Indoor clubs race small electric cars on carpet, and we have nothing to sell them at 1/24 scale. We need a radio-controlled on-road racing car chassis kit with a body shell. The owner builds it and adds motor, battery, receiver and speed controller.

1. Volume and cost: 1,000 kits a year, at a works cost of no more than 100 euros, steering servo included.
2. Size with the shell on: at most 220 mm long, 110 mm wide and 50 mm high. Wheelbase 100 to 125 mm.
3. Mass: at most 120 g built, with servo and shell. The owner's parts add up to 100 g.
4. Motor: 130-size, 20 mm wide and 15 mm between its flats, 8 N mm at standstill. Its 2 mm shaft stands 9.5 mm from a face with a 6 mm boss and two M2 holes 12 mm apart along its width. We want at least 1.5 N of drive at the tyres.
5. The rear wheels must turn at different speeds in corners. The owner sets how freely, and the drive still carries full motor torque.
6. Steering: at least 20 degrees at each front wheel, both ways, with the wheels set parallel. Toe adjusts by 2 degrees a wheel each way with nothing but the shell taken off. The receiver supplies 4.8 V.
7. Carpet: the front wheels follow a 1 mm seam and return. Only the tyres come within 1.5 mm of the carpet, and the floor must not snag fibres.
8. Knocks: 20 N back on the nose; 20 N down on any body mounting; the running car's weight on one front wheel, with as much again sideways.
9. The shell is painted from inside and comes off without tools.
10. We are a small precision model maker. We mill, turn, rout, mould and vacuum-form in house. Regular suppliers cover castings, laminates, gear cutting, heat treatment, grinding, plating, springs, rubber, foam, printed parts, electronics and standard hardware.

**Design reasoning**

**What a 2 N car has to survive**

I aim for a kit of about 105 g. With 100 g of owner's parts the car runs at 205 g, or 2.0 N. So one front wheel must take 2 N up and 2 N sideways. The 20 N knocks are ten times the car's weight, so they size the structure.

**A flat floor that is also the rear spring**

A flat plate carries everything. A moulded ABS tub is the alternative, but to match the stiffness of 1.5 mm aluminium it needs about 4.7 mm of floor, which weighs 17 % more, and a large tool. Carbon laminate of the same 1.5 mm would save roughly 16 g. We are inside 120 g without it, so the cost aim decides for 7075-T6 sheet. The price is that aluminium takes a set in a crash where carbon would spring back.

A sprung rear pod would need its own plates, pivots and springs. Instead, a U-shaped slot leaves the rear end joined to the middle by two side rails, each 6 mm wide and 44 mm long. They give about 0.44 mm per newton at the rear tyres.

The 112 mm wheelbase leaves about 65 mm of floor between motor and front plate for the battery. All screws under the floor are countersunk, so no head meets the carpet.

**One gear stage, nearly as big as the carpet allows**

The rear tyres are 26 mm across. Drive of 1.5 N needs 1.5 × 13 / 8 = 2.4:1. I use 12 and 42 teeth of module 0.5, which is 3.5:1 and gives 8 × 3.5 / 13 = 2.15 N. That already exceeds the car's weight, so more reduction would only spin the tyres. The spur's tip radius is 10.85 mm, and 1.5 mm of clearance allows 11.5 mm. The motor mount slides in slots to set the backlash.

**A differential the owner can tighten**

A solid axle fails need 5. Bevel gears let the wheels differ, but their resistance is not the owner's to set. A ball differential does both. Twelve 2 mm balls sit in the spur on a 12.4 mm circle, between hardened rings. A locknut squeezes an O-ring from 1.5 to 1.1 mm, which I estimate gives 65 N. With greased friction of 0.06 it slips at 2 × 0.06 × 65 × 6.2 = 48 N mm, against 28 from the motor.

The inner rings drive the 3 mm stainless axle and the left wheel. The outer ring drives the right hub, which turns on the axle.

**Front wheels that slide and turn on one pin**

Wishbones would need two arms and their pivots on each side, to swing 3 degrees for a 1 mm seam on 20 mm arms. I let each steering block slide up its kingpin against a coil spring instead. The coils close at 1.4 mm.

The risk is jamming. The tyre's middle is 9.85 mm from the pin and the bush is 7 mm long, so it jams at a friction of 7 / (2 × 9.85) = 0.36. A greased PTFE bush on a polished pin should run near 0.08.

The front plate is separate and sits on two rubber grommets, which let it give a little.

**Steering to a hard stop**

The servo lies on its side. Its 8.5 mm arm pushes a short link to the left block, and a long link turns the right one. The long link's joints stand 12.5 mm ahead of the kingpins and 5 mm outboard, so the inner wheel turns further. A peg under the inner block meets the front plate at 27.5 degrees, when the outer wheel is at 23.4.

I allow 20 N mm at the kingpin. That asks 20 × 8.5 / 7 = 24 N mm of a 120 N mm servo. A sprung overload arm would protect the servo but adds pieces, so I use a one-piece arm and a servo with metal gears.

Both links have left- and right-hand threads. The long one has cross holes for a 1 mm pin, so toe is set in place.

**A shell trapped between clips**

The shell is clear polycarbonate, vacuum formed. Each of four posts passes through it, with one wire clip under the skin and one over a raised seat.

**Processes at 1,000 a year**

- Plates and strips are routed from 7075 sheet with rounded corners. One strip serves both sides, turned over.
- The bumper is routed from 2 mm ABS. The diffuser is polycarbonate sheet, bent hot.
- Carriers, mount, hubs and steering blocks are milled from 6061. Posts, standoffs and sleeves are turned from it. All but the left hub are anodised.
- Rims, rod ends and servo arm are moulded in nylon, the spur in acetal. One rod-end moulding is tapped right- or left-handed.
- Drive rings are hardened and ground.
- Foam tyres are trued and glued on.

**Bought parts**

These are the servo, five 3 × 6 × 2 bearings, two flanged ones for the axle, a thrust bearing, differential balls, O-ring, grommets, wire clips and E-clips. Nearly all screws are M2.

**Order of assembly**

1. Screw standoffs, axle carriers, bumper, diffuser, front posts and motor mount to the floor.
2. Fit the owner's motor, the pinion and the axle bearings.
3. Build the differential on the axle, pass it through the bearings, and lock the left hub on the axle's flat.
4. Add the side strips with the rear posts.
5. Build the front end on its own plate, then screw it down through the sleeves.
6. Add radio tray, wheels, lower clips, shell and upper clips.

**Check against the brief**

1. Cost: not costed; it must be, against 100 euros, before release. Aluminium plates, the shared strip and the shared rod-end tool serve it.
2. Size: met, 195.5 × 97.8 × 42.5 mm in 220 × 110 × 50; wheelbase 112 mm in 100 to 125.
3. Mass: met, 105 g of 120.
4. Motor fit and drive: met, 2.15 N before losses for 1.5; the motor clears axle and floor by at least 1.4 mm.
5. Differential: adjustable. Full torque is to be tested, since both preload and friction are estimates.
6. Steering: met, 27.5 degrees inside and 23.4 outside, both ways, for 20. Toe: met, 2.7 degrees a wheel for 2. The servo takes 4.8 V.
7. Seam: 1.4 mm of travel; free return is to be tested. Clearance: met until the rear tyres wear by 0.65 mm; 2.15 mm for 1.5 under the spur, which hangs 0.35 mm below the floor. The floor itself is at 2.5 mm, less about 0.25 mm of sag. Snagging: open until the square edges of the floor's outline, windows and slot are rounded.
8. Nose: met in the floor, about 7 MPa in its neck behind the bumper, where 7075 yields near 500; the thin shell stands over 3 mm ahead of the bumper and takes the first touch, which is to be tested. Body mounting: to be tested. At a rear post the floor should reach the carpet before 10 N, with about 120 MPa in the rails, and I estimate 170 MPa in the side strip. The front posts must still be worked out. Front wheel: not shown; the worst section is the stub axle's thread at about 110 MPa, to which notch and tightening must be added. C360 brass yields at 124 to 310 by temper, which must be specified.
9. Shell: met; it is clear, and its clips pull out by hand.
10. Making: met; suppliers cut the pinion, harden, grind and anodise.

Weak spots still open:

- The servo takes crash loads directly; its gears must be checked for them.
- The differential is open to carpet fibre and needs a cover.
- Rod ends hold their balls by only 0.24 mm a side; the pull-off force is to be worked out.
- The grommet sleeves have 0.5 mm walls and need a torque limit.
- The front axle tips stand 0.4 mm outside the tyres, which I accept, as they are inside the shell.

design.py (build123d, millimetres) builds the pieces and their assembly, and ends with product, the parts list, where each made piece names the folder of its shop programs. Its other words: bodies: what moves as one, the first standing still; joins: how the copies of a body hold; joints: a tree, each at 0 in the pose drawn; holds_by: the pair that keeps a setting, or hand, or load; stops: copies that meet at the end of a range; loops: pins that close a linkage; couples: gears, screws, belts and cables; followers: pushed along until they touch; rolls: how it runs on the floor; springs: their two ends; order: each copy with the way it comes from, and how far; show: about six seconds of the product at work; along: threaded on before the wire is fixed; hosted: borne by the machine named in part_of; planet: wheels on a carrier; part_of: the larger machine; carries: the load of its use; yearly: how many are made in a year; spec: the ratings, loads, sizes and flows of such a product; turn: leaves its place by turning. Part 1 of 2:

FILE: design.py
"""1/24 scale electric pan car, chassis kit. +x is forward, +y is left, the rear axle is at x = 0.

Motor, battery and radio are the owner's: the kit has the motor's mount, screws and pinion, and a tray for the radio.
"""
from bisect import bisect
from math import acos, atan2, cos, degrees, hypot, pi, radians, sin, tan

from build123d import *


SIDES = (1, -1)  # left, right
UP = (Align.CENTER, Align.CENTER, Align.MIN)
DOWN = (Align.CENTER, Align.CENTER, Align.MAX)
DRAFT, MOULD_R = 0.6, 0.4

# Screws and standard parts
M2, M2_PITCH, M2_CORE, M2_CLEAR = 2, 0.4, 1.6, 2.2
CSK_D, BUTTON_D, BUTTON_H = 3.8, 3.5, 1.1
DRILL_PAST, TIP_CHAMFER = 0.8, 0.25  # under the thread of a blind hole; on the end of a stud
BEARING_BORE, BEARING_D, BEARING_W, BEARING_SEAT = 3, 6, 2, 5.99  # MR63
FLANGED_W, BEARING_LIP_D, BEARING_LIP = 2.5, 7.2, 0.6  # MF63
THRUST_D, THRUST_W, THRUST_RACE = 8, 3.5, 1  # F3-8M
GROMMET_D, GROMMET_HOLE, GROMMET_BORE, GROMMET_LIP = 8, 5, 3, 1.5

# Wheels
WHEELBASE, HALF_WIDTH = 112, 42.5
REAR_R, REAR_W, FRONT_R, FRONT_W, TYRE_EDGE = 13, 14.5, 11.5, 11, 1
RIM_D, RIM_BORE, TYRE_BORE = 17.8, 15.7, 17.4  # the foam is stretched over the rim
REAR_WEB_AT, FRONT_WEB_AT, WEB = 3.5, 2, 1.4  # from the rim's inner edge
RIM_RIB, RIM_RIB_H, RIM_RIB_ANGLES = 0.8, 2.8, (-56, -28, 0, 28, 56)
RIM_PILOT, PILOT_PLAY = 10.2, 0.03  # the collar inside a rear rim's ribs centres it on the hub
RIM_BOSS_D, RIM_BOSS_AT, RIM_BOSS_L, RIM_BOSS_BORE, RIM_SEAT = 8.2, 1.5, 6.5, 4.9, 5.9
REAR_IN, FRONT_IN = HALF_WIDTH - REAR_W, HALF_WIDTH - FRONT_W

# Chassis; outlines are (x, y, corner radius), and those of symmetric plates are the left half
CLEARANCE, CARBON = 2.5, 1.5
DECK = CLEARANCE + CARBON
MAIN_OUTLINE = [(0.5, 8, 1.5), (-3, 9, 2.5), (-3, 15, 2.5), (0.5, 16, 1.5), (0.5, 23.5, 2), (14, 23.5, 4), (24, 31.5, 4), (75, 31.5, 4),
                (85, 25.5, 4), (92.5, 25.5, 6), (128, 8, 3), (132.5, 18.5, 3), (139, 18.5, 3)]
MOTOR_WINDOW = [(5, 16.5, 2), (19.5, 16.5, 2)]
FLEX_SLOT = [(25, 25.5, 2), (69, 25.5, 0.9), (69, 23.5, 0.9), (28.5, 23.5, 2)]
WEB_WINDOWS = [[(35.5, 13.5, 1.5), (57, 0, 1), (35.5, -13.5, 1.5)], [(65, 0, 1), (88, 14, 1.5), (88, -14, 1.5)]]
SIDE_WINDOW = [(40.5, 15, 1), (81.5, 15, 1), (61, 2.5, 2)]
STRIP_OUTLINE = [(14.7, 31.7, 3.1), (19.3, 36.3, 3.1), (26.6, 29, 5), (89, 29, 3), (93, 25, 3), (93, 16, 2.9), (87, 16, 2.9), (87, 25, 2),
                 (35, 25, 2.5), (35, 16, 2.9), (30.4, 16, 3)]
STRIP_X, STRIP_Y = (32, 90), 19
STANDOFF_H, STANDOFF_D, STANDOFF_LIP_D, STANDOFF_LIP = 8, 4, 6, 0.8
STRIP_Z = DECK + STANDOFF_H
REAR_POST, FRONT_POST = (19.3, 31.7), (135.5, 15)
POST_H, POST_D, POST_AF, POST_FOOT, POST_TAP = 23, 4.5, 6, 1.8, 5.2
POST_STEP, POST_HOLES, POST_GROOVES, POST_HOLE_D, POST_GROOVE_D, POST_GROOVE_W = 3, 4, 3, 1, 4, 1.3
BUMPER_T = 2
BUMPER_OUTLINE = [(139.5, 4.7, 4), (132.3, 7, 1), (132.3, 39.5, 3.5), (145, 38.5, 11), (150, 24.5, 1.2), (146.5, 23.5, 1.1)]
DIFFUSER_T, DIFFUSER_BEND_X, DIFFUSER_R, DIFFUSER_ANGLE, DIFFUSER_FIX = 0.5, -9, 14, 38, (0, 12)
DIFFUSER_FRONT = 3
DIFFUSER_PLAN = [(DIFFUSER_FRONT, 17.5, 1), (-3, 17.5, 1), (-3, 23, 1), (-17.8, 23, 3), (-19, 41.5, 1), (-26.8, 41.5, 1)]
COLLAR_AF, COLLAR_H = 5, 2  # threaded hexagons that clamp the diffuser

# Rear end
CARRIER_Y, CARRIER_T, CARRIER_FOOT, CARRIER_X, CARRIER_RING_D, CARRIER_NECK_R = 18.5, 3.5, 3.5, (0.5, 24), 8, 2
CARRIER_HOLES, CARRIER_MID = (5, 22), CARRIER_Y + CARRIER_T / 2
MODULE, SPUR_TEETH, PINION_TEETH, SHIFT, BACKLASH = 0.5, 42, 12, 0.3, 0.1
MOTOR_X = MODULE * (SPUR_TEETH + PINION_TEETH) / 2
MOTOR_BOSS_D, MOTOR_SCREWS, MOTOR_SHAFT = 6.2, 12, 2  # face of a 130-size racing motor: 6 boss, 2 x M2 at 12, shaft 2 x 9.5
MOUNT_SCREWS, MOUNT_BASE, MOUNT_EAR_R, MOUNT_TOP_R, MOUNT_TAP, MOUNT_T = 8, 11, 2.6, 4.6, 3.6, 4
MOTOR_Y = CARRIER_Y + CARRIER_T - MOUNT_T  # the shaft ends 0.5 short of the right tyre
MESH_TRAVEL, MESH_SLOT = 1.2, 2.2  # the mount slides to set the gear mesh
AXLE_D, AXLE_GROUND, AXLE_PITCH, AXLE_ENDS, AXLE_THREAD, AXLE_FLAT, AXLE_FLAT_L, END_PLAY = 3, 2.99, 0.5, (-39.8, 32), 6, 1.2, 5.5, 0.2
AXLE_CREST = 2.95  # M3-6g, so that the hub's bearing and the thrust race slide over the thread
SHOULDER = CARRIER_Y + CARRIER_T + BEARING_LIP + END_PLAY / 2
FLANGE_D, FLANGE_T, FLANGE_GAP, FLANGE_BORE, FLANGE_RECESS_D = 14, 0.9, 0.2, 3.5, 4
# The flange passes clear over the axle's thread, and is pressed on a raised seat against a collar that takes the preload
AXLE_SEAT, AXLE_COLLAR_D, AXLE_COLLAR = FLANGE_BORE + 0.015, 3.9, 0.6
SPIGOT_D, SPIGOT_FLAT, FLANGE_SPIGOT, HUB_SPIGOT = 7.9, 3.5, 2.8, 0.4  # the flat drives the rings
RING_D, RING_T, RING_PLAY = 16, 0.5, 0.1
BALL_D, BALLS, BALL_CIRCLE, POCKET_D = 2, 12, 12.4, 2.2
SPUR_W, SPUR_WEB, SPUR_RECESS_D, SPUR_BORE = 2.6, 1.5, 17, 8.1
PINION_W, PINION_HUB_D, PINION_HUB = 3.2, 5, 3
GRUB, GRUB_PITCH, GRUB_L, GRUB_Z = 1.6, 0.35, 2, -2.7  # the set screw that locks the pinion on the motor's shaft
RINGS_Y = SHOULDER + FLANGE_GAP + FLANGE_T
GEAR_Y = RINGS_Y + 2 * RING_T + BALL_D / 2
HUB_Y = GEAR_Y + BALL_D / 2 + RING_T
HUB_W = REAR_IN + REAR_WEB_AT - HUB_Y
HUB_D, HUB_BORE, HUB_LOBE_W, HUB_NECK_R, WHEEL_SCREWS = RIM_PILOT - PILOT_PLAY, 3.03, 3.4, 1.6, 11.8
HUB_DISC_D, HUB_DISC_T, THRUST_SEAT_D, THRUST_SEAT = 15.4, 1, 8.2, 2  # the thrust bearing floats, as the radial one centres the hub
THRUST_Y = HUB_Y + HUB_W - THRUST_SEAT
# The differential's spring, 90 Shore A, gives about 65 N at this setting of the nut: the greased balls slip at 48 N mm, the motor gives 28
ORING_CORD, ORING_GAP, WASHER_T = 1.5, 1.1, 0.5
SPACER_D, SPACER_BORE, SHIM_T, SET_SCREW, SET_SCREW_PITCH, SET_SCREW_L = 5, 3.1, 1, 2.5, 0.45, 3
SPACER_L = HUB_Y - SHOULDER - SHIM_T

# Front end
FRONT_Z = DECK + GROMMET_LIP
FRONT_TOP = FRONT_Z + CARBON
FRONT_OUTLINE = [(89, 11.5, 3), (108, 16.5, 3), (116, 34.8, 2.8), (126.5, 8, 5), (138.7, 3.3, 3.2)]
GROMMET_X, SLEEVE_L, SLEEVE_AF, SLEEVE_HEX, SLEEVE_CROWN_D, SLEEVE_CROWN = (93.5, 134.5), 4.1, 5, 1.8, 4.4, 0.7  # the lips are squeezed by 0.4
SLEEVE_H = SLEEVE_L + SLEEVE_HEX + SLEEVE_CROWN
TRAY_FIX, TRAY_OUTLINE, TRAY_WASHER_T = (93.3, 8), [(56, 12, 2.5), (96.7, 12, 2.5)], 1
TRAY_Z = FRONT_TOP + STANDOFF_H
TRAIL = 4
KINGPIN = (WHEELBASE + TRAIL, 28)
KINGPIN_D, KINGPIN_AF, KINGPIN_COLLAR, KINGPIN_STUD, KINGPIN_RUNOUT, KINGPIN_TIP, M2_WASHER = 2.47, 4, 0.7, 4.2, 1, 0.8, 0.3
C_SPACER_D, C_SPACER_T, C_SPACER_BORE, C_SPACER_MOUTH = 5, 1, 2.6, 2
ECLIP_GROOVE, ECLIP_SLOT, ECLIP_D, ECLIP_T = 1.9, 0.55, 4.5, 0.5  # DIN 6799
SPRING_D, SPRING_WIRE, SPRING_COILS, SPRING_L, SPRING_FREE, BUMP = 3.6, 0.3, 4, 3.5, 4.2, 1.4  # the coils close at BUMP
BLOCK_H, BLOCK_R, BLOCK_TAIL, BLOCK_BORE = 5, 3.3, 6.3, 4.5
# The PTFE bush runs in silicone grease on the polished kingpin: friction 0.08, where the tyre's overhang would jam it at 0.35
BUSH_D, BUSH_BORE, BUSH_HEAD_D, BUSH_HEAD = 4.52, 2.53, 5, 2  # pressing it in closes the bore by 0.03
BLOCK_Z = FRONT_R - BLOCK_H / 2
SPRING_Z = BLOCK_Z + BLOCK_H + BUSH_HEAD + C_SPACER_T
ARM_T, ARM_R, ARM_BOSS, ARM_BOSS_R, DRAG_HOLE, TRACK_HOLE = 2.4, 2.1, 0.7, 1.7, (7, -0.5), (12.5, 5)  # holes from the kingpin, forward and outward
STOP_AT, STOP_D, STOP_H, LOCK = (-4.8, 1.3), 2.6, 4, 27.5  # a peg under the inner wheel's block meets the front plate at full lock
STUB_AF, STUB_HEX, STUB_STUD, STUB_NOSE, STUB_SHOULDER_D, STUB_D, RELIEF_D, RELIEF_W, STUB_RUNOUT = 5.5, 1.3, 5.5, 3.3, 4, 2.98, 1.5, 0.9, 1.5
WHEEL_PLAY, LOCK_NUT, LOCK_NUT_INSERT = 0.1, 2, 0.8  # the nut tightens on the journal's end, and leaves the bearings unloaded
STUB_Y = KINGPIN[1] + BLOCK_R
STUB_SEAT = FRONT_IN + RIM_BOSS_AT - STUB_Y
STUB_END = STUB_SEAT + RIM_BOSS_L + WHEEL_PLAY
PIVOT_D, PIVOT_H, PIVOT_BORE = 4.2, 3.2, 2.1
ROD_END_D, ROD_END_T, ROD_END_SEAT, ROD_END_L, ROD_END_BARREL, ROD_END_NECK, ROD_END_TAP = 6.6, 2, 4.22, 14, 3.8, 5.5, 7
TURNBUCKLE_AF, TURNBUCKLE_HEX, TURNBUCKLE_D, TURNBUCKLE_GRIP, TURNBUCKLE_GAP, TURNBUCKLE_RUNOUT = 3.5, 3, 3, 6, 1.5, 0.9
TOMMY_D, TOMMY_HOLES = 1, ((-9, 0), (-11.5, 90))  # place and angle: a pin sets the toe from above, beside the grommet
SERVO_X, SERVO_L, SERVO_W, SERVO_T, SERVO_SHAFT_Y = 115.5, 17.5, 22, 11, -5  # SERVO_X is the case's front
SERVO_BOSS_D, SERVO_BOSS, SERVO_EAR_AT, SERVO_EAR_T, SERVO_EARS, SERVO_EAR_H, SERVO_HOLES = 10.4, 3, 4, 1.5, 32.3, 8.5, 27.8
SPLINE_D, SPLINE_ROOT, SPLINE_TEETH, SPLINE_L = 4, 3.5, 15, 3  # servo output spline
SERVO_Z = FRONT_TOP + SERVO_T / 2
SERVO_POST_D, SERVO_POST_FLAT, SERVO_POST_H, SERVO_POST_TAP = 5, 1.8, 7.8, 3.1
SERVO_POST_X = SERVO_X - SERVO_EAR_AT - SERVO_POST_FLAT
HORN_R, HORN_W, HORN_T, HORN_HUB_D, HORN_L, HORN_SOCKET, HORN_RECESS_D, HORN_RECESS, HORN_BOSS_D = 8.5, 4.6, 2.8, 7.2, 5, 2.7, 4, 1, 4.2
HORN_X = SERVO_X + SERVO_BOSS + SPLINE_L - HORN_SOCKET
SERVO_TURN = (-22.5, 18.8)  # from stop to stop; the owner sets the transmitter's end points just inside them

# Ball centres of the two links
SERVO_BALL = Vector(HORN_X + HORN_L + PIVOT_H / 2, SERVO_SHAFT_Y, SERVO_Z + HORN_R)
DRAG_BALL = Vector(KINGPIN[0] + DRAG_HOLE[0], KINGPIN[1] + DRAG_HOLE[1], BLOCK_Z + BLOCK_H + ARM_BOSS + PIVOT_H / 2)
TRACK_BALLS = [Vector(KINGPIN[0] + TRACK_HOLE[0], s * (KINGPIN[1] + TRACK_HOLE[1]), BLOCK_Z + BLOCK_H - ARM_T - ARM_BOSS - PIVOT_H / 2) for s in SIDES]

# Body shell. Rows: x, half width at the sill, and the heights of wing, deck and canopy
# The walls lean to leave the forming buck, and swell so that the front wheels still steer inside them
SHELL_T, SILL, SHELL_DRAFT, SHOULDER_R, CANOPY_W, WING_Y = 0.4, 3.5, 3, 3.5, 19, (19, 30)
# At each post the skin lies on one clip, and a raised seat fills the room up to the next
CLIP_WIRE, CLIP_LEGS, CLIP_HOLES = 0.7, (4.5, -6), ((2, 1), (3, 2))  # under and over the shell, rear and front, counted from a post's top
SEAT_D, SEAT_H, SEAT_DRAFT, SEAT_R = 7.4, POST_STEP - CLIP_WIRE - SHELL_T, 15, 0.8
REAR_LAND, FRONT_LAND = [foot + POST_H - POST_STEP * holes[0] + CLIP_WIRE / 2 + SHELL_T for foot, holes in zip((STRIP_Z + CARBON, DECK + BUMPER_T), CLIP_HOLES)]
SHELL_ROWS = [(-42.5, 45.5, 42.5, 42.5, 42.5), (-40.5, 45.5, 37.5, 37.5, 37.5), (-35, 45.5, 32.5, 32.5, 32.5), (-22, 45.5, 29.5, 28.5, 28.5),
              (0, 45.5, 30.5, 29.5, 31.5), (13, 45.5, REAR_LAND, REAR_LAND, 34), (24, 45.5, REAR_LAND, REAR_LAND, 35), (50, 46, 23, 24, 36),
              (78, 47, 19.5, 21, 34), (100, 48.2, 26.2, 22.5, 28.5), (114, 48.2, 27.6, 24, 27), (126, 47.4, 25.4, 23.5, 26.3),
              (133, 46.8, 22, FRONT_LAND, FRONT_LAND), (138, 46, 19, FRONT_LAND, FRONT_LAND), (142, 45.5, 14, 15.5, 15.5), (147, 43.5, 9, 9.5, 9.5),
              (153, 35, 8, 8, 8)]
SHELL_TRIM = ((-28.5, 1), (-43, 38))  # raked rear edge of the side walls
SCOOPS, SCOOP_DEEP, SCOOP_Z = ((17, 44), (93, 64)), 3.5, 11  # from the scoop's mouth to where it runs out
MIRROR_AT, MIRROR_TOP, MIRROR_D, MIRROR_DRAFT, MIRROR_H, MIRROR_R = (49, 39), 29, 5, 10, 9, 2
ARCHES, ARCH_GAP, ARCH_STEP = ((0, REAR_R), (WHEELBASE, FRONT_R)), 2.5, 0.7  # raised panels mark the wheel arches


def both_halves(half):
    return [*half, *[(x, -y, r) for x, y, r in reversed(half)]]


def outline(corners, mode=Mode.ADD):
    """A polygon with rounded corners, in the open sketch."""
    with BuildSketch() as shape:
        with BuildLine():
            FilletPolyline([c[:2] for c in corners], radius=[c[2] for c in corners], close=True)
        make_face()
    add(shape.sketch, mode=mode)


def pair(x, y):
    return [(x, s * y) for s in SIDES]


def rod(d, start, end, mode=Mode.ADD):
    """A cylinder on the z axis of the open part."""
    with Locations((0, 0, start)):
        Cylinder(d / 2, end - start, align=UP, mode=mode)


def hexagon(across, start, end):
    """A hexagon on the z axis of the open part."""
    with BuildSketch(Plane.XY.offset(start)) as plan:
        RegularPolygon(across / 2, 6, major_radius=False)
    extrude(plan.sketch, amount=end - start)


def countersunk(plane, points):
    with Locations(plane), Locations(*points):
        CounterSinkHole(M2_CLEAR / 2, CSK_D / 2, counter_sink_angle=90)


def blind_thread(plane, depth):
    """An M2 hole that runs from the plane along its normal."""
    with Locations(plane):
        Cylinder(M2 / 2, depth, align=UP, mode=Mode.SUBTRACT)
        Cylinder(M2_CORE / 2, depth + DRILL_PAST, align=UP, mode=Mode.SUBTRACT)


def make_ring(outside, bore, width):
    with BuildPart() as ring:
        rod(outside, 0, width)
        Hole(bore / 2)
    return ring.part


UNDERSIDE = Plane(origin=(0, 0, 0), x_dir=(1, 0, 0), z_dir=(0, 0, -1))


def from_below(points):
    return [(x, -y) for x, y in points]


# ---------------------------------------------------------------- plates

STRIP_SCREWS = [p for x in STRIP_X for p in pair(x, STRIP_Y)]
CARRIER_SCREWS = [p for x in CARRIER_HOLES for p in pair(x, CARRIER_MID)]
SERVO_POSTS = pair(SERVO_POST_X, SERVO_HOLES / 2)
MAIN_SCREWS = [*STRIP_SCREWS, *CARRIER_SCREWS, *pair(*DIFFUSER_FIX), *pair(*FRONT_POST), *[(x, 0) for x in GROMMET_X]]
MESH_SLOTS = [MOTOR_X + s * MOUNT_SCREWS / 2 for s in SIDES]
FRONT_SCREWS = [*pair(*TRAY_FIX), *SERVO_POSTS]


def make_main_plate():
    with BuildPart() as plate:
        with BuildSketch():
            outline(both_halves(MAIN_OUTLINE))
            for window in (both_halves(MOTOR_WINDOW), both_halves(FLEX_SLOT), *WEB_WINDOWS, *[[(x, s * y, r) for x, y, r in SIDE_WINDOW] for s in SIDES]):
                outline(window, Mode.SUBTRACT)
        extrude(amount=CARBON)
        with BuildSketch(), Locations(*[(x, -CARRIER_MID) for x in MESH_SLOTS]):  # countersunk like the holes, so that the floor is flush
            SlotCenterToCenter(MESH_TRAVEL, MESH_SLOT)
        extrude(amount=CARBON, mode=Mode.SUBTRACT)
        chamfer(plate.edges(Select.LAST).group_by(Axis.Z)[0], (CSK_D - MESH_SLOT) / 2)
        countersunk(UNDERSIDE, from_below(MAIN_SCREWS))
    return plate.part


def make_side_strip():
    """The left strip; turned over, it is the right one."""
    with BuildPart() as strip:
        with BuildSketch():
            outline(STRIP_OUTLINE)
        extrude(amount=CARBON)
        with Locations(REAR_POST, *[(x, STRIP_Y) for x in STRIP_X]):
            Hole(M2_CLEAR / 2)
    return strip.part


def make_front_plate():
    with BuildPart() as plate:
        with BuildSketch():
            outline(both_halves(FRONT_OUTLINE))
        extrude(amount=CARBON)
        with Locations(*[(x, 0) for x in GROMMET_X]):
            Hole(GROMMET_HOLE / 2)
        with Locations(*pair(*KINGPIN)):
            Hole(M2_CLEAR / 2)
        countersunk(UNDERSIDE, from_below(FRONT_SCREWS))
    return plate.part


def make_radio_tray():
    with BuildPart() as tray:
        with BuildSketch():
            outline(both_halves(TRAY_OUTLINE))
        extrude(amount=CARBON)
        with Locations(*pair(*TRAY_FIX)):
            Hole(M2_CLEAR / 2)
    return tray.part


def make_bumper():
    with BuildPart() as bumper:
        with BuildSketch():
            outline(both_halves(BUMPER_OUTLINE))
        extrude(amount=BUMPER_T)
        with Locations(*pair(*FRONT_POST)):
            Hole(M2_CLEAR / 2)
    return bumper.part


def make_diffuser():
    """Its ramp is set hot over a form."""
    with BuildPart() as diffuser:
        with BuildSketch(Plane.XZ):
            with BuildLine():
                floor = Line((DIFFUSER_FRONT, DIFFUSER_T / 2), (DIFFUSER_BEND_X, DIFFUSER_T / 2))
                bend = JernArc(floor @ 1, floor % 1, DIFFUSER_R + DIFFUSER_T / 2, -DIFFUSER_ANGLE)
                PolarLine(bend @ 1, DIFFUSER_R, 180 - DIFFUSER_ANGLE)
            trace(line_width=DIFFUSER_T)
        extrude(amount=HALF_WIDTH, both=True)
        with BuildSketch():
            outline(both_halves(DIFFUSER_PLAN))
        extrude(amount=REAR_R, mode=Mode.INTERSECT)
        with Locations(*pair(*DIFFUSER_FIX)):
            Hole(M2_CLEAR / 2)
    return diffuser.part


# ---------------------------------------------------------------- posts and spacers

def make_standoff():
    with BuildPart() as standoff:
        rod(STANDOFF_D, 0, STANDOFF_H)
        rod(STANDOFF_LIP_D, 0, STANDOFF_LIP)
        rod(STANDOFF_LIP_D, STANDOFF_H - STANDOFF_LIP, STANDOFF_H)
        Hole(M2 / 2)
    return standoff.part


POST_LEVELS = [POST_H - POST_STEP * (k + 1) for k in range(POST_HOLES)]


def make_body_post():
    with BuildPart() as post:
        hexagon(POST_AF, 0, POST_FOOT)
        rod(POST_D, 0, POST_H - POST_D / 2)
        with Locations((0, 0, POST_H - POST_D / 2)):
            Sphere(POST_D / 2)
        for z in POST_LEVELS[:POST_GROOVES]:
            rod(POST_AF, z - POST_GROOVE_W / 2, z + POST_GROOVE_W / 2, Mode.SUBTRACT)
            rod(POST_GROOVE_D, z - POST_GROOVE_W / 2, z + POST_GROOVE_W / 2)
        with Locations(Plane.XZ), Locations(*[(0, z) for z in POST_LEVELS]):
            Hole(POST_HOLE_D / 2)
        blind_thread(Plane.XY, POST_TAP)
    return post.part

def make_sleeve():
    with BuildPart() as sleeve:
        rod(GROMMET_BORE, 0, SLEEVE_L)
        hexagon(SLEEVE_AF, SLEEVE_L, SLEEVE_L + SLEEVE_HEX)
        rod(SLEEVE_CROWN_D, SLEEVE_L, SLEEVE_H)
        chamfer(sleeve.edges().sort_by(Axis.Z)[-1], TIP_CHAMFER)
        Hole(M2 / 2)
    return sleeve.part


def make_tray_washer():
    with BuildPart() as washer:
        rod(STANDOFF_LIP_D, 0, TRAY_WASHER_T)
        countersunk(Plane.XY.offset(TRAY_WASHER_T), [(0, 0)])
    return washer.part


def make_diffuser_collar():
    with BuildPart() as collar:
        hexagon(COLLAR_AF, 0, COLLAR_H)
        Hole(M2 / 2)
    return collar.part


def make_servo_post():
    with BuildPart() as post:
        rod(SERVO_POST_D, 0, SERVO_POST_H)
        chamfer(post.edges().sort_by(Axis.Z)[-1], TIP_CHAMFER)
        split(bisect_by=Plane.YZ.offset(SERVO_POST_FLAT), keep=Keep.BOTTOM)
        with Locations(Plane.YZ), Locations((0, SERVO_T / 2)):
            Hole(M2 / 2)
        blind_thread(Plane.XY, SERVO_POST_TAP)
    return post.part


# ---------------------------------------------------------------- rear end

def make_axle_carrier():
    """Lies on its side: y is the height above the main plate."""
    axle, ring_r = REAR_R - DECK, CARRIER_RING_D / 2
    rise = axle - CARRIER_FOOT - CARRIER_NECK_R
    neck_x = ((ring_r + CARRIER_NECK_R) ** 2 - rise ** 2) ** 0.5
    back = atan2(axle, -CARRIER_X[0]) + acos(ring_r / hypot(axle, CARRIER_X[0]))
    heel = (-ring_r * cos(back), axle - ring_r * sin(back))
    throat = Vector(0, axle) + Vector(neck_x, -rise).normalized() * ring_r
    with BuildPart() as carrier:
        with BuildSketch():
            with BuildLine():
                Polyline((-abs(heel[0]), heel[1]), (CARRIER_X[0], 0), (CARRIER_X[1], 0), (CARRIER_X[1], CARRIER_FOOT), (neck_x, CARRIER_FOOT))
                TangentArc((neck_x, CARRIER_FOOT), throat, tangent=(-1, 0))
                ThreePointArc(throat, (0, axle + ring_r), (-abs(heel[0]), heel[1]))
            make_face()
        extrude(amount=CARRIER_T)
        with Locations((0, axle)):
            Hole(BEARING_SEAT / 2)
        with BuildSketch(Plane.ZX):
            with Locations(*[(CARRIER_T / 2, x) for x in CARRIER_HOLES]):
                Circle(M2 / 2)
            with Locations(*[(CARRIER_T / 2, x) for x in MESH_SLOTS]):
                SlotCenterToCenter(MESH_TRAVEL, MESH_SLOT, rotation=90)
        extrude(amount=CARRIER_FOOT + 1, mode=Mode.SUBTRACT)
    return carrier.part


MOUNT_DROP = REAR_R - DECK - CARRIER_FOOT


def tangent_point(centre, r, start, turn):
    """Where a line from start touches a circle."""
    way = Vector(start) - Vector(centre)
    return Vector(centre) + way.normalized().rotate(Axis.Z, turn * degrees(acos(r / way.length))) * r


def make_motor_mount():
    """Lies on the motor's side, with the motor's axis on z."""
    ear, base = Vector(MOTOR_SCREWS / 2, 0), (MOUNT_BASE / 2, -MOUNT_DROP)
    slope = Vector(1, 0).rotate(Axis.Z, degrees(acos((MOUNT_TOP_R - MOUNT_EAR_R) / ear.X)))
    with BuildPart() as mount:
        with BuildSketch():
            with BuildLine():
                low = Polyline((0, -MOUNT_DROP), base, tangent_point(ear, MOUNT_EAR_R, base, 1))
                tip = ThreePointArc(low @ 1, ear + Vector(MOUNT_EAR_R, 0), ear + slope * MOUNT_EAR_R)
                roof = Line(tip @ 1, slope * MOUNT_TOP_R)
                TangentArc(roof @ 1, (0, MOUNT_TOP_R), tangent=roof % 1)
                mirror(about=Plane.YZ)
            make_face()
        extrude(amount=MOUNT_T)
        Hole(MOTOR_BOSS_D / 2)
        countersunk(Plane.XY.offset(MOUNT_T), [(s * ear.X, 0) for s in SIDES])
        for s in SIDES:
            blind_thread(Plane((s * MOUNT_SCREWS / 2, -MOUNT_DROP, CARRIER_MID - MOTOR_Y), z_dir=(0, 1, 0)), MOUNT_TAP)
    return mount.part


def make_rear_axle():
    """Along z, which is the car's y."""
    with BuildPart() as axle:
        rod(AXLE_CREST, *AXLE_ENDS)
        rod(AXLE_GROUND, AXLE_ENDS[0] + AXLE_THREAD, AXLE_ENDS[1])
        rod(AXLE_SEAT, -RINGS_Y - FLANGE_SPIGOT, -SHOULDER)
        circles = axle.edges().filter_by(GeomType.CIRCLE)
        chamfer([*circles.sort_by(Axis.Z)[::len(circles) - 1], circles.group_by(SortBy.RADIUS)[-1].sort_by(Axis.Z)[0]], TIP_CHAMFER)
        rod(AXLE_COLLAR_D, -SHOULDER - AXLE_COLLAR, -SHOULDER)
        with Locations((AXLE_FLAT, 0, AXLE_ENDS[1])):
            Box(1, AXLE_D, AXLE_FLAT_L, align=(Align.MIN, Align.CENTER, Align.MAX), mode=Mode.SUBTRACT)
    return axle.part


def d_shape(d, flat, mode=Mode.ADD):
    with BuildSketch() as shape:
        Circle(d / 2)
        split(bisect_by=Plane.YZ.offset(flat), keep=Keep.BOTTOM)
    add(shape.sketch, mode=mode)


def make_axle_flange():
    with BuildPart() as flange:
        rod(FLANGE_D, -FLANGE_T, 0)
        with BuildSketch():
            d_shape(SPIGOT_D, SPIGOT_FLAT)
        extrude(amount=FLANGE_SPIGOT)
        with Locations(UNDERSIDE.offset(FLANGE_T)):
            CounterBoreHole(FLANGE_BORE / 2, FLANGE_RECESS_D / 2, AXLE_COLLAR - FLANGE_GAP)
    return flange.part


def make_drive_ring():
    with BuildPart() as ring:
        with BuildSketch():
            Circle(RING_D / 2)
            d_shape(SPIGOT_D + 2 * RING_PLAY, SPIGOT_FLAT + RING_PLAY, Mode.SUBTRACT)
        extrude(amount=RING_T)
    return ring.part


def gear_outline(teeth, shift):
    """20 degree involute teeth, the first one on +x."""
    pitch_r, pressure = MODULE * teeth / 2, radians(20)
    base, root, tip = pitch_r * cos(pressure), pitch_r + MODULE * (shift - 1.25), pitch_r + MODULE * (shift + 1)
    thick = MODULE * (pi / 2 + 2 * shift * tan(pressure)) - BACKLASH / 2

    def flank(r, tooth, side):
        roll = acos(min(base / r, 1))
        half = thick / (2 * pitch_r) + tan(pressure) - pressure - tan(roll) + roll
        return Vector(r, 0).rotate(Axis.Z, 360 * tooth / teeth + side * degrees(half))

    radii = [root, *[max(base, root) + (tip - max(base, root)) * k / 4 for k in range(1, 5)]]
    with BuildSketch() as plan:
        with BuildLine():
            for k in range(teeth):
                Spline([flank(r, k, -1) for r in radii])
                Line(flank(tip, k, -1), flank(tip, k, 1))
                Spline([flank(r, k, 1) for r in reversed(radii)])
                Line(flank(root, k, 1), flank(root, k + 1, -1))
        make_face()
    return plan.sketch


def make_spur_gear():
    with BuildPart() as gear:
        extrude(gear_outline(SPUR_TEETH, -SHIFT), amount=SPUR_W / 2, both=True)
        rod(SPUR_RECESS_D, SPUR_WEB / 2, SPUR_W, Mode.SUBTRACT)
        rod(SPUR_RECESS_D, -SPUR_W, -SPUR_WEB / 2, Mode.SUBTRACT)
        fillet(gear.edges().filter_by(GeomType.CIRCLE).filter_by_position(Axis.Z, -SPUR_WEB / 2 - 0.01, SPUR_WEB / 2 + 0.01), MOULD_R)
        Hole(SPUR_BORE / 2)
        with PolarLocations(BALL_CIRCLE / 2, BALLS):
            Hole(POCKET_D / 2)
    return gear.part


def make_pinion():
    with BuildPart() as pinion:
        extrude(gear_outline(PINION_TEETH, SHIFT), amount=PINION_W / 2, both=True)
        rod(PINION_HUB_D, -PINION_W / 2 - PINION_HUB, 0)
        Hole(MOTOR_SHAFT / 2)
        with Locations(Plane.YZ), Locations((0, GRUB_Z)):
            Cylinder(GRUB / 2, PINION_HUB_D, align=UP, mode=Mode.SUBTRACT)
    return pinion.part


def hub_body():
    """The round body and two lobes that lie between a rear rim's ribs, in the open part."""
    with BuildSketch() as plan:
        Circle(HUB_D / 2)
        SlotCenterToCenter(WHEEL_SCREWS, HUB_LOBE_W, rotation=90)
        fillet(plan.vertices().filter_by(lambda v: abs(hypot(v.X, v.Y) - HUB_D / 2) < 0.01 and abs(v.Y) > 1), HUB_NECK_R)
    return plan.sketch


WHEEL_HOLES = pair(0, WHEEL_SCREWS / 2)


def make_diff_hub():
    with BuildPart() as hub:
        extrude(hub_body(), amount=HUB_W)
        rod(HUB_DISC_D, 0, HUB_DISC_T)
        with BuildSketch():
            d_shape(SPIGOT_D, SPIGOT_FLAT)
        extrude(amount=-HUB_SPIGOT)
        with Locations((0, 0, HUB_W)):
            CounterBoreHole(BEARING_SEAT / 2, THRUST_SEAT_D / 2, THRUST_SEAT)
        with Locations(*WHEEL_HOLES):
            Hole(M2 / 2)
    return hub.part


def make_fixed_hub():
    with BuildPart() as hub:
        extrude(hub_body(), amount=HUB_W)
        Hole(HUB_BORE / 2)
        with Locations(*WHEEL_HOLES):
            Hole(M2 / 2)
        with Locations(Plane.YZ), Locations((0, HUB_W / 2)):
            Cylinder(SET_SCREW / 2, HUB_D, align=UP, mode=Mode.SUBTRACT)
    return hub.part


def make_axle_spacer():
    return make_ring(SPACER_D, SPACER_BORE, SPACER_L)


def make_axle_shim():
    return make_ring(SPACER_D, SPACER_BORE, SHIM_T)


# ---------------------------------------------------------------- wheels, from the inner edge outward along z

def taper(length):
    return length * tan(radians(DRAFT))


def rim_barrel(width, web_at):
    with BuildSketch(Plane.XZ) as section:
        out, bore = RIM_D / 2, RIM_BORE / 2
        Polygon((0, web_at), (bore, web_at), (bore + taper(web_at), 0), (out, 0), (out - taper(width), width),
                (bore + taper(width - web_at - WEB), width), (bore, web_at + WEB), (0, web_at + WEB), align=None)
        fillet(section.vertices().filter_by_position(Axis.X, bore - 0.001, bore + 0.001), MOULD_R)
    return section.sketch


def make_rear_rim():
    with BuildPart() as rim:
        revolve(rim_barrel(REAR_W, REAR_WEB_AT), Axis.Z)
        with BuildSketch(Plane.XY.offset(REAR_WEB_AT)):
            Circle(RIM_PILOT / 2 + RIM_RIB)
            with PolarLocations(0, 2, start_angle=90):  # gaps for the hub's lobes
                Polygon((0, 0), *[Vector(RIM_D, 0).rotate(Axis.Z, s * (RIM_RIB_ANGLES[-1] - 90)) for s in SIDES], align=None, mode=Mode.SUBTRACT)
            with Locations(*[Rot(0, 0, a + half) for a in RIM_RIB_ANGLES for half in (0, 180)]):
                Rectangle(RIM_BORE / 2 + 0.3, RIM_RIB, align=(Align.MIN, Align.CENTER))
            Circle(RIM_PILOT / 2, mode=Mode.SUBTRACT)
        extrude(amount=-RIM_RIB_H)
        Hole(THRUST_SEAT_D / 2 + 0.1)
        with Locations(*WHEEL_HOLES):
            Hole(M2_CLEAR / 2)
    return rim.part


def make_front_rim():
    end = RIM_BOSS_AT + RIM_BOSS_L
    with BuildPart() as rim:
        revolve(rim_barrel(FRONT_W, FRONT_WEB_AT), Axis.Z)
        with Locations((0, 0, RIM_BOSS_AT)):
            Cone(RIM_BOSS_D / 2 + taper(RIM_BOSS_L), RIM_BOSS_D / 2, RIM_BOSS_L, align=UP)
        fillet(rim.edges(Select.NEW).filter_by(GeomType.CIRCLE), MOULD_R)
        Hole(RIM_BOSS_BORE / 2)
        rod(RIM_SEAT, RIM_BOSS_AT, RIM_BOSS_AT + BEARING_W, Mode.SUBTRACT)
        rod(RIM_SEAT, end - BEARING_W, end, Mode.SUBTRACT)
    return rim.part


def make_tyre(radius, width):
    with BuildPart() as tyre:
        with BuildSketch(Plane.XZ) as section:
            Polygon((TYRE_BORE / 2, 0), (radius, 0), (radius, width), (TYRE_BORE / 2, width), align=None)
            fillet(section.vertices().group_by(Axis.X)[-1], TYRE_EDGE)
        revolve(axis=Axis.Z)
    return tyre.part


def make_rear_tyre():
    return make_tyre(REAR_R, REAR_W)


def make_front_tyre():
    return make_tyre(FRONT_R, FRONT_W)


# ---------------------------------------------------------------- front suspension and steering

KINGPIN_Z = FRONT_TOP + M2_WASHER
KINGPIN_GROOVE = SPRING_Z + SPRING_L - KINGPIN_Z
KINGPIN_L = KINGPIN_GROOVE + ECLIP_SLOT + KINGPIN_TIP


def make_kingpin():
    with BuildPart() as pin:
        rod(M2, -KINGPIN_STUD, 0)
        hexagon(KINGPIN_AF, 0, KINGPIN_COLLAR)
        rod(KINGPIN_D, 0, KINGPIN_GROOVE)
        rod(ECLIP_GROOVE, 0, KINGPIN_L)
        rod(KINGPIN_D, KINGPIN_GROOVE + ECLIP_SLOT, KINGPIN_L)
        ends = pin.edges().filter_by(GeomType.CIRCLE).sort_by(Axis.Z)
        chamfer([ends[0], ends[-1]], TIP_CHAMFER)
    return pin.part


def make_c_spacer():
    with BuildPart() as spacer:
        with BuildSketch():
            Circle(C_SPACER_D / 2)
            Circle(C_SPACER_BORE / 2, mode=Mode.SUBTRACT)
            Rectangle(C_SPACER_D, C_SPACER_MOUTH, align=(Align.MAX, Align.CENTER), mode=Mode.SUBTRACT)
        extrude(amount=C_SPACER_T)
    return spacer.part


def make_kingpin_bush():
    with BuildPart() as bush:
        rod(BUSH_D, 0, BLOCK_H)
        rod(BUSH_HEAD_D, BLOCK_H, BLOCK_H + BUSH_HEAD)
        Hole(BUSH_BORE / 2)
    return bush.part


def make_spring():
    return make_ring(SPRING_D, SPRING_D - 2 * SPRING_WIRE, SPRING_L)


def make_steering_block(side):
    drag, track = [(x, side * y) for x, y in (DRAG_HOLE, TRACK_HOLE)]
    with BuildPart() as block:
        with BuildSketch() as boss:
            Circle(BLOCK_R)
            Rectangle(BLOCK_TAIL, 2 * BLOCK_R, align=(Align.MAX, Align.CENTER))
            fillet(boss.vertices().group_by(Axis.X)[0], 1)
        extrude(amount=BLOCK_H)
        with BuildSketch(Plane.XY.offset(BLOCK_H - ARM_T)) as arm:
            Circle(BLOCK_R)
            for start, end in (((0, 0), drag), (drag, track)):
                SlotCenterPoint((Vector(start) + Vector(end)) / 2, end, 2 * ARM_R)
            corners = [v for v in arm.vertices() if v.X > 1 and abs(hypot(v.X, v.Y) - BLOCK_R) < 0.01]
            fillet([*corners, arm.vertices().sort_by_distance((drag[0] - 1, drag[1] + side * ARM_R))[0]], 2)
        extrude(amount=ARM_T)
        with Locations((*track, BLOCK_H - ARM_T), (*drag, BLOCK_H + ARM_BOSS)):
            Cylinder(ARM_BOSS_R, ARM_BOSS, align=DOWN)
        with Locations((STOP_AT[0], side * STOP_AT[1])):
            Cylinder(STOP_D / 2, STOP_H, align=DOWN)
        Hole(BLOCK_BORE / 2)
        with Locations(drag, track):
            Hole(M2 / 2)
        with Locations(Plane((-TRAIL, side * BLOCK_R, BLOCK_H / 2), z_dir=(0, side, 0))):
            CounterBoreHole(M2 / 2, M2_CLEAR / 2, STUB_RUNOUT)
    return block.part


def make_left_block():
    return make_steering_block(1)


def make_right_block():
    return make_steering_block(-1)


def make_stub_axle():
    with BuildPart() as stub:
        hexagon(STUB_AF, 0, STUB_HEX)
        rod(M2, -STUB_STUD, 0)
        rod(STUB_SHOULDER_D, 0, STUB_SEAT)
        rod(STUB_D, 0, STUB_END)
        rod(RELIEF_D, 0, STUB_END + RELIEF_W)
        rod(M2, STUB_END + RELIEF_W, STUB_END + STUB_NOSE)
        ends = stub.edges().filter_by(GeomType.CIRCLE).sort_by(Axis.Z)
        chamfer([ends[0], ends[-1]], TIP_CHAMFER)
    return stub.part


def make_pivot_ball():
    with BuildPart() as ball:
        Sphere(PIVOT_D / 2)
        Box(2 * PIVOT_D, 2 * PIVOT_D, PIVOT_H, mode=Mode.INTERSECT)
        Hole(PIVOT_BORE / 2)
    return ball.part


def make_rod_end():
    with BuildPart() as end:
        with BuildSketch():
            Circle(ROD_END_D / 2)
            Polygon((0, -ROD_END_D / 2 + 0.4), (ROD_END_NECK + 1, -ROD_END_T / 2), (ROD_END_NECK + 1, ROD_END_T / 2), (0, ROD_END_D / 2 - 0.4), align=None)
        extrude(amount=ROD_END_T / 2, both=True)
        with BuildSketch():
            Polygon((ROD_END_D / 2, 0), (ROD_END_L, 0), (ROD_END_L, ROD_END_BARREL / 2), (ROD_END_NECK, ROD_END_BARREL / 2), (ROD_END_D / 2, ROD_END_T / 2 - 0.1), align=None)
        revolve(axis=Axis.X)
        Sphere(ROD_END_SEAT / 2, mode=Mode.SUBTRACT)
        blind_thread(Plane((ROD_END_L, 0, 0), z_dir=(-1, 0, 0)), ROD_END_TAP)
    return end.part


def make_lh_rod_end():
    """The same moulding, tapped left-hand."""
    return make_rod_end()


LONG_SPAN, SHORT_SPAN = (TRACK_BALLS[0] - TRACK_BALLS[1]).length, round((DRAG_BALL - SERVO_BALL).length)


def turnbuckle_half(span):
    """From the middle to the end of the shank, and to the tip."""
    return span / 2 - ROD_END_L - TURNBUCKLE_GAP, span / 2 - ROD_END_L + TURNBUCKLE_GRIP


def make_turnbuckle(span, holes=()):
    """Right-hand thread at +z, left-hand at -z: it is set in place by 1.2 mm each way, 2.7 degrees of toe a wheel."""
    shank, half = turnbuckle_half(span)
    with BuildPart() as turnbuckle:
        rod(M2, -half, half)
        chamfer(turnbuckle.edges().filter_by(GeomType.CIRCLE), TIP_CHAMFER)
        if shank > TURNBUCKLE_HEX:
            rod(TURNBUCKLE_D, -shank, shank)
        with BuildSketch():
            RegularPolygon(TURNBUCKLE_AF / 2, 6, major_radius=False)
        extrude(amount=min(TURNBUCKLE_HEX / 2, shank), both=True)
        for z, angle in holes:
            with Locations(Plane((0, 0, z), z_dir=Vector(1, 0).rotate(Axis.Z, angle))):
                Hole(TOMMY_D / 2)
    return turnbuckle.part


def make_long_turnbuckle():
    return make_turnbuckle(LONG_SPAN, TOMMY_HOLES)


def make_short_turnbuckle():
    return make_turnbuckle(SHORT_SPAN)


def spline_outline():
    Polygon(*[Vector((SPLINE_ROOT if k % 2 else SPLINE_D) / 2, 0).rotate(Axis.Z, 180 * k / SPLINE_TEETH) for k in range(2 * SPLINE_TEETH)], align=None)

def make_servo_arm():
    """The servo's shaft on z, the arm along y."""
    with BuildPart() as arm:
        rod(HORN_HUB_D, 0, HORN_L)
        with BuildSketch(Plane.XY.offset(HORN_L)) as plan:
            Circle(HORN_HUB_D / 2)
            SlotCenterPoint((0, HORN_R / 2), (0, HORN_R), HORN_W)
            fillet(plan.vertices().filter_by(lambda v: 1 < v.Y < HORN_HUB_D / 2), 4)
        extrude(amount=-HORN_T)
        with Locations((0, HORN_R)):
            Cylinder(HORN_BOSS_D / 2, HORN_L, align=UP)
        with BuildSketch():
            spline_outline()
        extrude(amount=HORN_SOCKET, mode=Mode.SUBTRACT)
        with Locations((0, 0, HORN_L)):
            CounterBoreHole(M2_CLEAR / 2, HORN_RECESS_D / 2, HORN_RECESS)
        with Locations((0, HORN_R)):
            Hole(M2 / 2)
    return arm.part


# ---------------------------------------------------------------- body shell

def shell_row(x):
    """Half width and heights at x, on smooth curves through the rows that never overshoot them."""
    rates = [[(v - u) / (b[0] - a[0]) for u, v in zip(a, b)] for a, b in zip(SHELL_ROWS, SHELL_ROWS[1:])]
    slopes = [rates[0], *[[2 * p * q / (p + q) if p * q > 0 else 0 for p, q in zip(a, b)] for a, b in zip(rates, rates[1:])], rates[-1]]
    k = min(max(bisect([row[0] for row in SHELL_ROWS], x) - 1, 0), len(rates) - 1)
    h = SHELL_ROWS[k + 1][0] - SHELL_ROWS[k][0]
    t = (x - SHELL_ROWS[k][0]) / h
    return [(1 + 2 * t) * (1 - t) ** 2 * a + t * (1 - t) ** 2 * h * p + t * t * (3 - 2 * t) * b + t * t * (t - 1) * h * q
            for a, b, p, q in zip(SHELL_ROWS[k], SHELL_ROWS[k + 1], slopes[k], slopes[k + 1])][1:]


def shell_height(x, y):
    def ease(t):
        return (1 - cos(pi * min(max(t, 0), 1))) / 2

    _, wing, deck, canopy = shell_row(x)
    return deck + (wing - deck) * ease((abs(y) - WING_Y[0]) / (WING_Y[1] - WING_Y[0])) + (canopy - deck) * ease(1 - (y / CANOPY_W) ** 2)


def shell_section(x, wall, floor):
    """The outline across the car at x, one wall inside the skin."""
    def top(y):
        z = shell_height(x, y)
        return Vector(x, y, z - wall * hypot(1, (shell_height(x + 0.01, y) - z) / 0.01, (shell_height(x, y + 0.01) - z) / 0.01))

    def side(z):
        width = shell_row(x)[0]
        return Vector(x, width - (z - SILL) * tan(radians(SHELL_DRAFT)) - wall * hypot(1, (shell_row(x + 0.01)[0] - width) / 0.01), z)

    def right(p):
        return Vector(p.X, -p.Y, p.Z)

    corner, r = side(top(HALF_WIDTH).Z), SHOULDER_R - wall
    roof = [top((corner.Y - r) * k / 14) for k in range(14, -15, -1)]
    foot, waist = side(floor), side(corner.Z - r)
    return Wire([Edge.make_line(foot, waist), Edge.make_bezier(waist, corner, roof[0]), Edge.make_spline(roof, parameters=list(range(len(roof)))),
                 Edge.make_bezier(roof[-1], right(corner), right(waist)), Edge.make_line(right(waist), right(foot)), Edge.make_line(right(foot), foot)])


def arch_panel(x, z, side, wall, floor):
    """Follows the side wall round the wheel whose axle is at x and z, and runs out under the sill."""
    r, lean, foot = z + ARCH_GAP - wall, tan(radians(SHELL_DRAFT)), floor - 0.4
    flare = r + (z - foot) * lean
    with BuildPart() as panel:
        with BuildSketch(Plane.XY.offset(foot)):
            with BuildLine():
                xs = [x + (flare + 1) * k / 4 for k in range(-4, 5)]
                skin = Spline([(u, side * (shell_row(u)[0] + ARCH_STEP - wall + (SILL - foot) * lean)) for u in xs])
                Polyline(skin @ 1, (xs[-1], side * HALF_WIDTH), (xs[0], side * HALF_WIDTH), skin @ 0)
            make_face()
        extrude(amount=z + r, dir=(0, -side * lean, 1))
        with BuildSketch(Plane.XZ):
            with BuildLine():
                Polyline((x - r, z), (x - flare, foot - 1), (x + flare, foot - 1), (x + r, z))
                ThreePointArc((x + r, z), (x, z + r), (x - r, z))
            make_face()
        extrude(amount=WHEELBASE, both=True, mode=Mode.INTERSECT)
    return panel.part


def pod(place, top_d, draft, height, edge, wall):
    """A round boss of the shell that hangs from the middle of its top."""
    r = top_d / 2 - wall
    with BuildPart() as boss:
        with Locations(Vector(place) - (0, 0, wall)):
            Cone(r + height * tan(radians(draft)), r, height, align=DOWN)
        fillet(boss.edges().filter_by(GeomType.CIRCLE).sort_by(Axis.Z)[-1], edge - wall)
    return boss.part


SHELL_SEATS = [(*p, land + SEAT_H) for post, land in ((REAR_POST, REAR_LAND), (FRONT_POST, FRONT_LAND)) for p in pair(*post)]
SHELL_HOLE_D = POST_D + 0.3


def shell_form(wall, floor, overrun=0):
    """All that lies one wall or more inside the shell's skin, above floor."""
    rows = [SHELL_ROWS[0][0] - overrun, *[row[0] for row in SHELL_ROWS[1:-1]], SHELL_ROWS[-1][0] - wall]
    xs = [a + (b - a) * k / 6 for a, b in zip(rows, rows[1:]) for k in range(6)] + rows[-1:]
    with BuildPart() as form:
        add(Solid.make_loft([shell_section(x, wall, floor) for x in xs]))
        for s in SIDES:
            for mouth, tail in SCOOPS:
                way, edge = (1 if tail > mouth else -1), shell_row(mouth)[0]
                with BuildSketch(Plane.XY.offset(SCOOP_Z - wall)) as scoop:
                    Polygon((mouth - way * wall, s * (edge - SCOOP_DEEP - wall)), (tail, s * (shell_row(tail)[0] - wall)),
                            (tail, s * (edge + 5)), (mouth - way * wall, s * (edge + 5)), align=None)
                    fillet(scoop.vertices().sort_by_distance((mouth, s * (edge - SCOOP_DEEP)))[0], 1 + wall)
                extrude(amount=2 * REAR_R, dir=(0, 0, 1), taper=-SHELL_DRAFT, mode=Mode.SUBTRACT)
        add([arch_panel(x, z, s, wall, floor) for x, z in ARCHES for s in SIDES])
        add([pod((*p, MIRROR_TOP), MIRROR_D, MIRROR_DRAFT, MIRROR_H, MIRROR_R, wall) for p in pair(*MIRROR_AT)])
        add([pod(seat, SEAT_D, SEAT_DRAFT, 2 * POST_STEP, SEAT_R, wall) for seat in SHELL_SEATS])
    return form.part


def make_body_shell():
    with BuildPart() as shell:
        add(shell_form(0, SILL - 1))
        add(shell_form(SHELL_T, SILL - 2), mode=Mode.SUBTRACT)
        split(bisect_by=Plane.XY.offset(SILL))
        with BuildSketch(Plane.XZ):
            Polygon(*SHELL_TRIM, (SHELL_TRIM[1][0], SHELL_TRIM[0][1]), align=None)
        extrude(amount=WHEELBASE, both=True, mode=Mode.SUBTRACT)
        with Locations(*SHELL_SEATS):
            Hole(SHELL_HOLE_D / 2)
    return shell.part


# ---------------------------------------------------------------- bought parts

def key_socket(top, across, depth):
    with BuildSketch(Plane.XY.offset(top)) as socket:
        RegularPolygon(across / 2, 6, major_radius=False)
    return extrude(socket.sketch, amount=-depth, mode=Mode.SUBTRACT)


def make_flat_screw(length):
    with BuildPart() as screw:
        Cone(M2 / 2, CSK_D / 2, (CSK_D - M2) / 2, align=DOWN)
        rod(M2, -length, 0)
        key_socket(0, 1.3, 0.8)
    return screw.part


def make_button_screw(length):
    with BuildPart() as screw:
        rod(BUTTON_D, 0, BUTTON_H)
        fillet(screw.edges().sort_by(Axis.Z)[-1], 0.85)
        rod(M2, -length, 0)
        key_socket(BUTTON_H, 1.3, 0.9)
    return screw.part


def make_set_screw(d, length, key):
    with BuildPart() as screw:
        rod(d, -length, 0)
        chamfer(screw.edges().sort_by(Axis.Z)[0], d / 8)
        key_socket(0, key, key)
    return screw.part


def make_nut(d, across, height, insert=0):
    with BuildPart() as nut:
        hexagon(across, 0, height)
        with BuildSketch(Plane.XZ):
            edge, rise = 0.6 * across, 0.06 * across
            Polygon((0, 0), (across / 2, 0), (edge, rise), (edge, height - rise), (across / 2, height), (0, height), align=None)
        revolve(axis=Axis.Z, mode=Mode.INTERSECT)
        if insert:
            rod(across - 0.3, height, height + insert)
            fillet(nut.edges().sort_by(Axis.Z)[-1], insert / 3)
        Hole(d / 2)
    return nut.part


def make_inner_ring(width):
    return make_ring(4, BEARING_BORE, width)


def make_outer_ring(width, lip=0):
    with BuildPart() as ring:
        rod(BEARING_D, 0, width)
        if lip:
            rod(BEARING_LIP_D, width - lip, width)
        Hole(2.03)
        rod(5.3, 0, 0.2, Mode.SUBTRACT)  # the shields lie under the faces
        rod(5.3, width - 0.2, width, Mode.SUBTRACT)
    return ring.part


def make_thrust_cage():
    with BuildPart() as cage:
        rod(THRUST_D, 0, THRUST_RACE)
        rod(THRUST_D - 0.6, 0, THRUST_W - THRUST_RACE)
        Hole(BEARING_BORE / 2 + 0.1)
    return cage.part


def make_ball():
    with BuildPart() as ball:
        Sphere(BALL_D / 2)
    return ball.part


def make_o_ring():
    with BuildPart() as ring:
        Torus((AXLE_D + ORING_CORD) / 2, ORING_CORD / 2)
    return ring.part


def make_e_clip():
    with BuildPart() as clip:
        with BuildSketch():
            Circle(ECLIP_D / 2)
            Circle(ECLIP_GROOVE / 2, mode=Mode.SUBTRACT)
            Polygon((0, -0.7), (0, 0.7), (-ECLIP_D / 2, 1.1), (-ECLIP_D / 2, -1.1), align=None, mode=Mode.SUBTRACT)
        extrude(amount=ECLIP_T)
    return clip.part


def make_grommet():
    with BuildPart() as grommet:
        rod(GROMMET_D, 0, GROMMET_LIP)
        rod(GROMMET_D, GROMMET_LIP + CARBON, 2 * GROMMET_LIP + CARBON)
        fillet(grommet.edges().filter_by(GeomType.CIRCLE), 0.6)
        rod(GROMMET_HOLE, GROMMET_LIP, GROMMET_LIP + CARBON)
        Hole(GROMMET_BORE / 2)
    return grommet.part


def make_body_clip():
    """The straight leg lies along y through the post; the other one bows round the post's groove."""
    bow = (POST_GROOVE_D + CLIP_WIRE) / 2
    with BuildPart() as clip:
        with BuildLine() as path:
            leg = Line([(0, y) for y in CLIP_LEGS])
            eye = JernArc(leg @ 1, leg % 1, 1.3, -230)
            Spline(eye @ 1, (-1.1, -3), (-bow, 0), (-1.2, 2.6), (-1.8, 4), tangents=(eye % 1, (-0.6, 1)))
        with BuildSketch(Plane(leg @ 0, z_dir=leg % 0)):
            Circle(CLIP_WIRE / 2)
        sweep()
    return clip.part


def make_servo_case():
    """The shaft on z, the case's front on z = 0, its long side along x."""
    mid = -SERVO_SHAFT_Y
    with BuildPart() as case:
        with Locations((mid, 0)):
            Box(SERVO_W, SERVO_T, SERVO_L, align=DOWN)
        fillet(case.edges().filter_by(Axis.Z), 0.5)
        with BuildSketch(Plane.XY.offset(-SERVO_EAR_AT)):
            with Locations((mid, 0)):
                RectangleRounded(SERVO_EARS, SERVO_EAR_H, 0.5)
                with GridLocations(SERVO_HOLES, 0, 2, 1):
                    Circle(M2_CLEAR / 2, mode=Mode.SUBTRACT)
        extrude(amount=SERVO_EAR_T)
        with BuildSketch():
            Circle(SERVO_BOSS_D / 2)
            SlotCenterPoint((mid / 2, 0), (mid + 1, 0), 5)
        extrude(amount=SERVO_BOSS)
        rod(SPLINE_D + 0.1, 0, SERVO_BOSS, Mode.SUBTRACT)
        add(make_servo_lead(), mode=Mode.SUBTRACT)
    return case.part


def make_servo_output():
    with BuildPart() as output:
        rod(SPLINE_D, 0, SERVO_BOSS)
        with BuildSketch(Plane.XY.offset(SERVO_BOSS)):
            spline_outline()
        extrude(amount=SPLINE_L)
        rod(M2, 1.5, SERVO_BOSS + SPLINE_L, Mode.SUBTRACT)
    return output.part


def make_servo_lead():
    """Plus, minus and signal, and the three-pin plug for the owner's receiver, under the tray."""
    with BuildPart() as lead:
        with Locations((-SERVO_SHAFT_Y + 3, 0.7, 2 - SERVO_L)):
            with GridLocations(0.95, 0, 3, 1):
                Cylinder(0.5, 12, align=DOWN)
            Box(4, 2, 1, align=DOWN)  # the strain relief, shut in by the case
            with Locations((0, 0, -12)):
                Box(7.8, 2.6, 14, align=DOWN)
    return lead.part


# ---------------------------------------------------------------- assembly

def at(x, y, z):
    return Location((x, y, z))


def under(x, y, z):
    """Upside down."""
    return Location((x, y, z), (180, 0, 0))
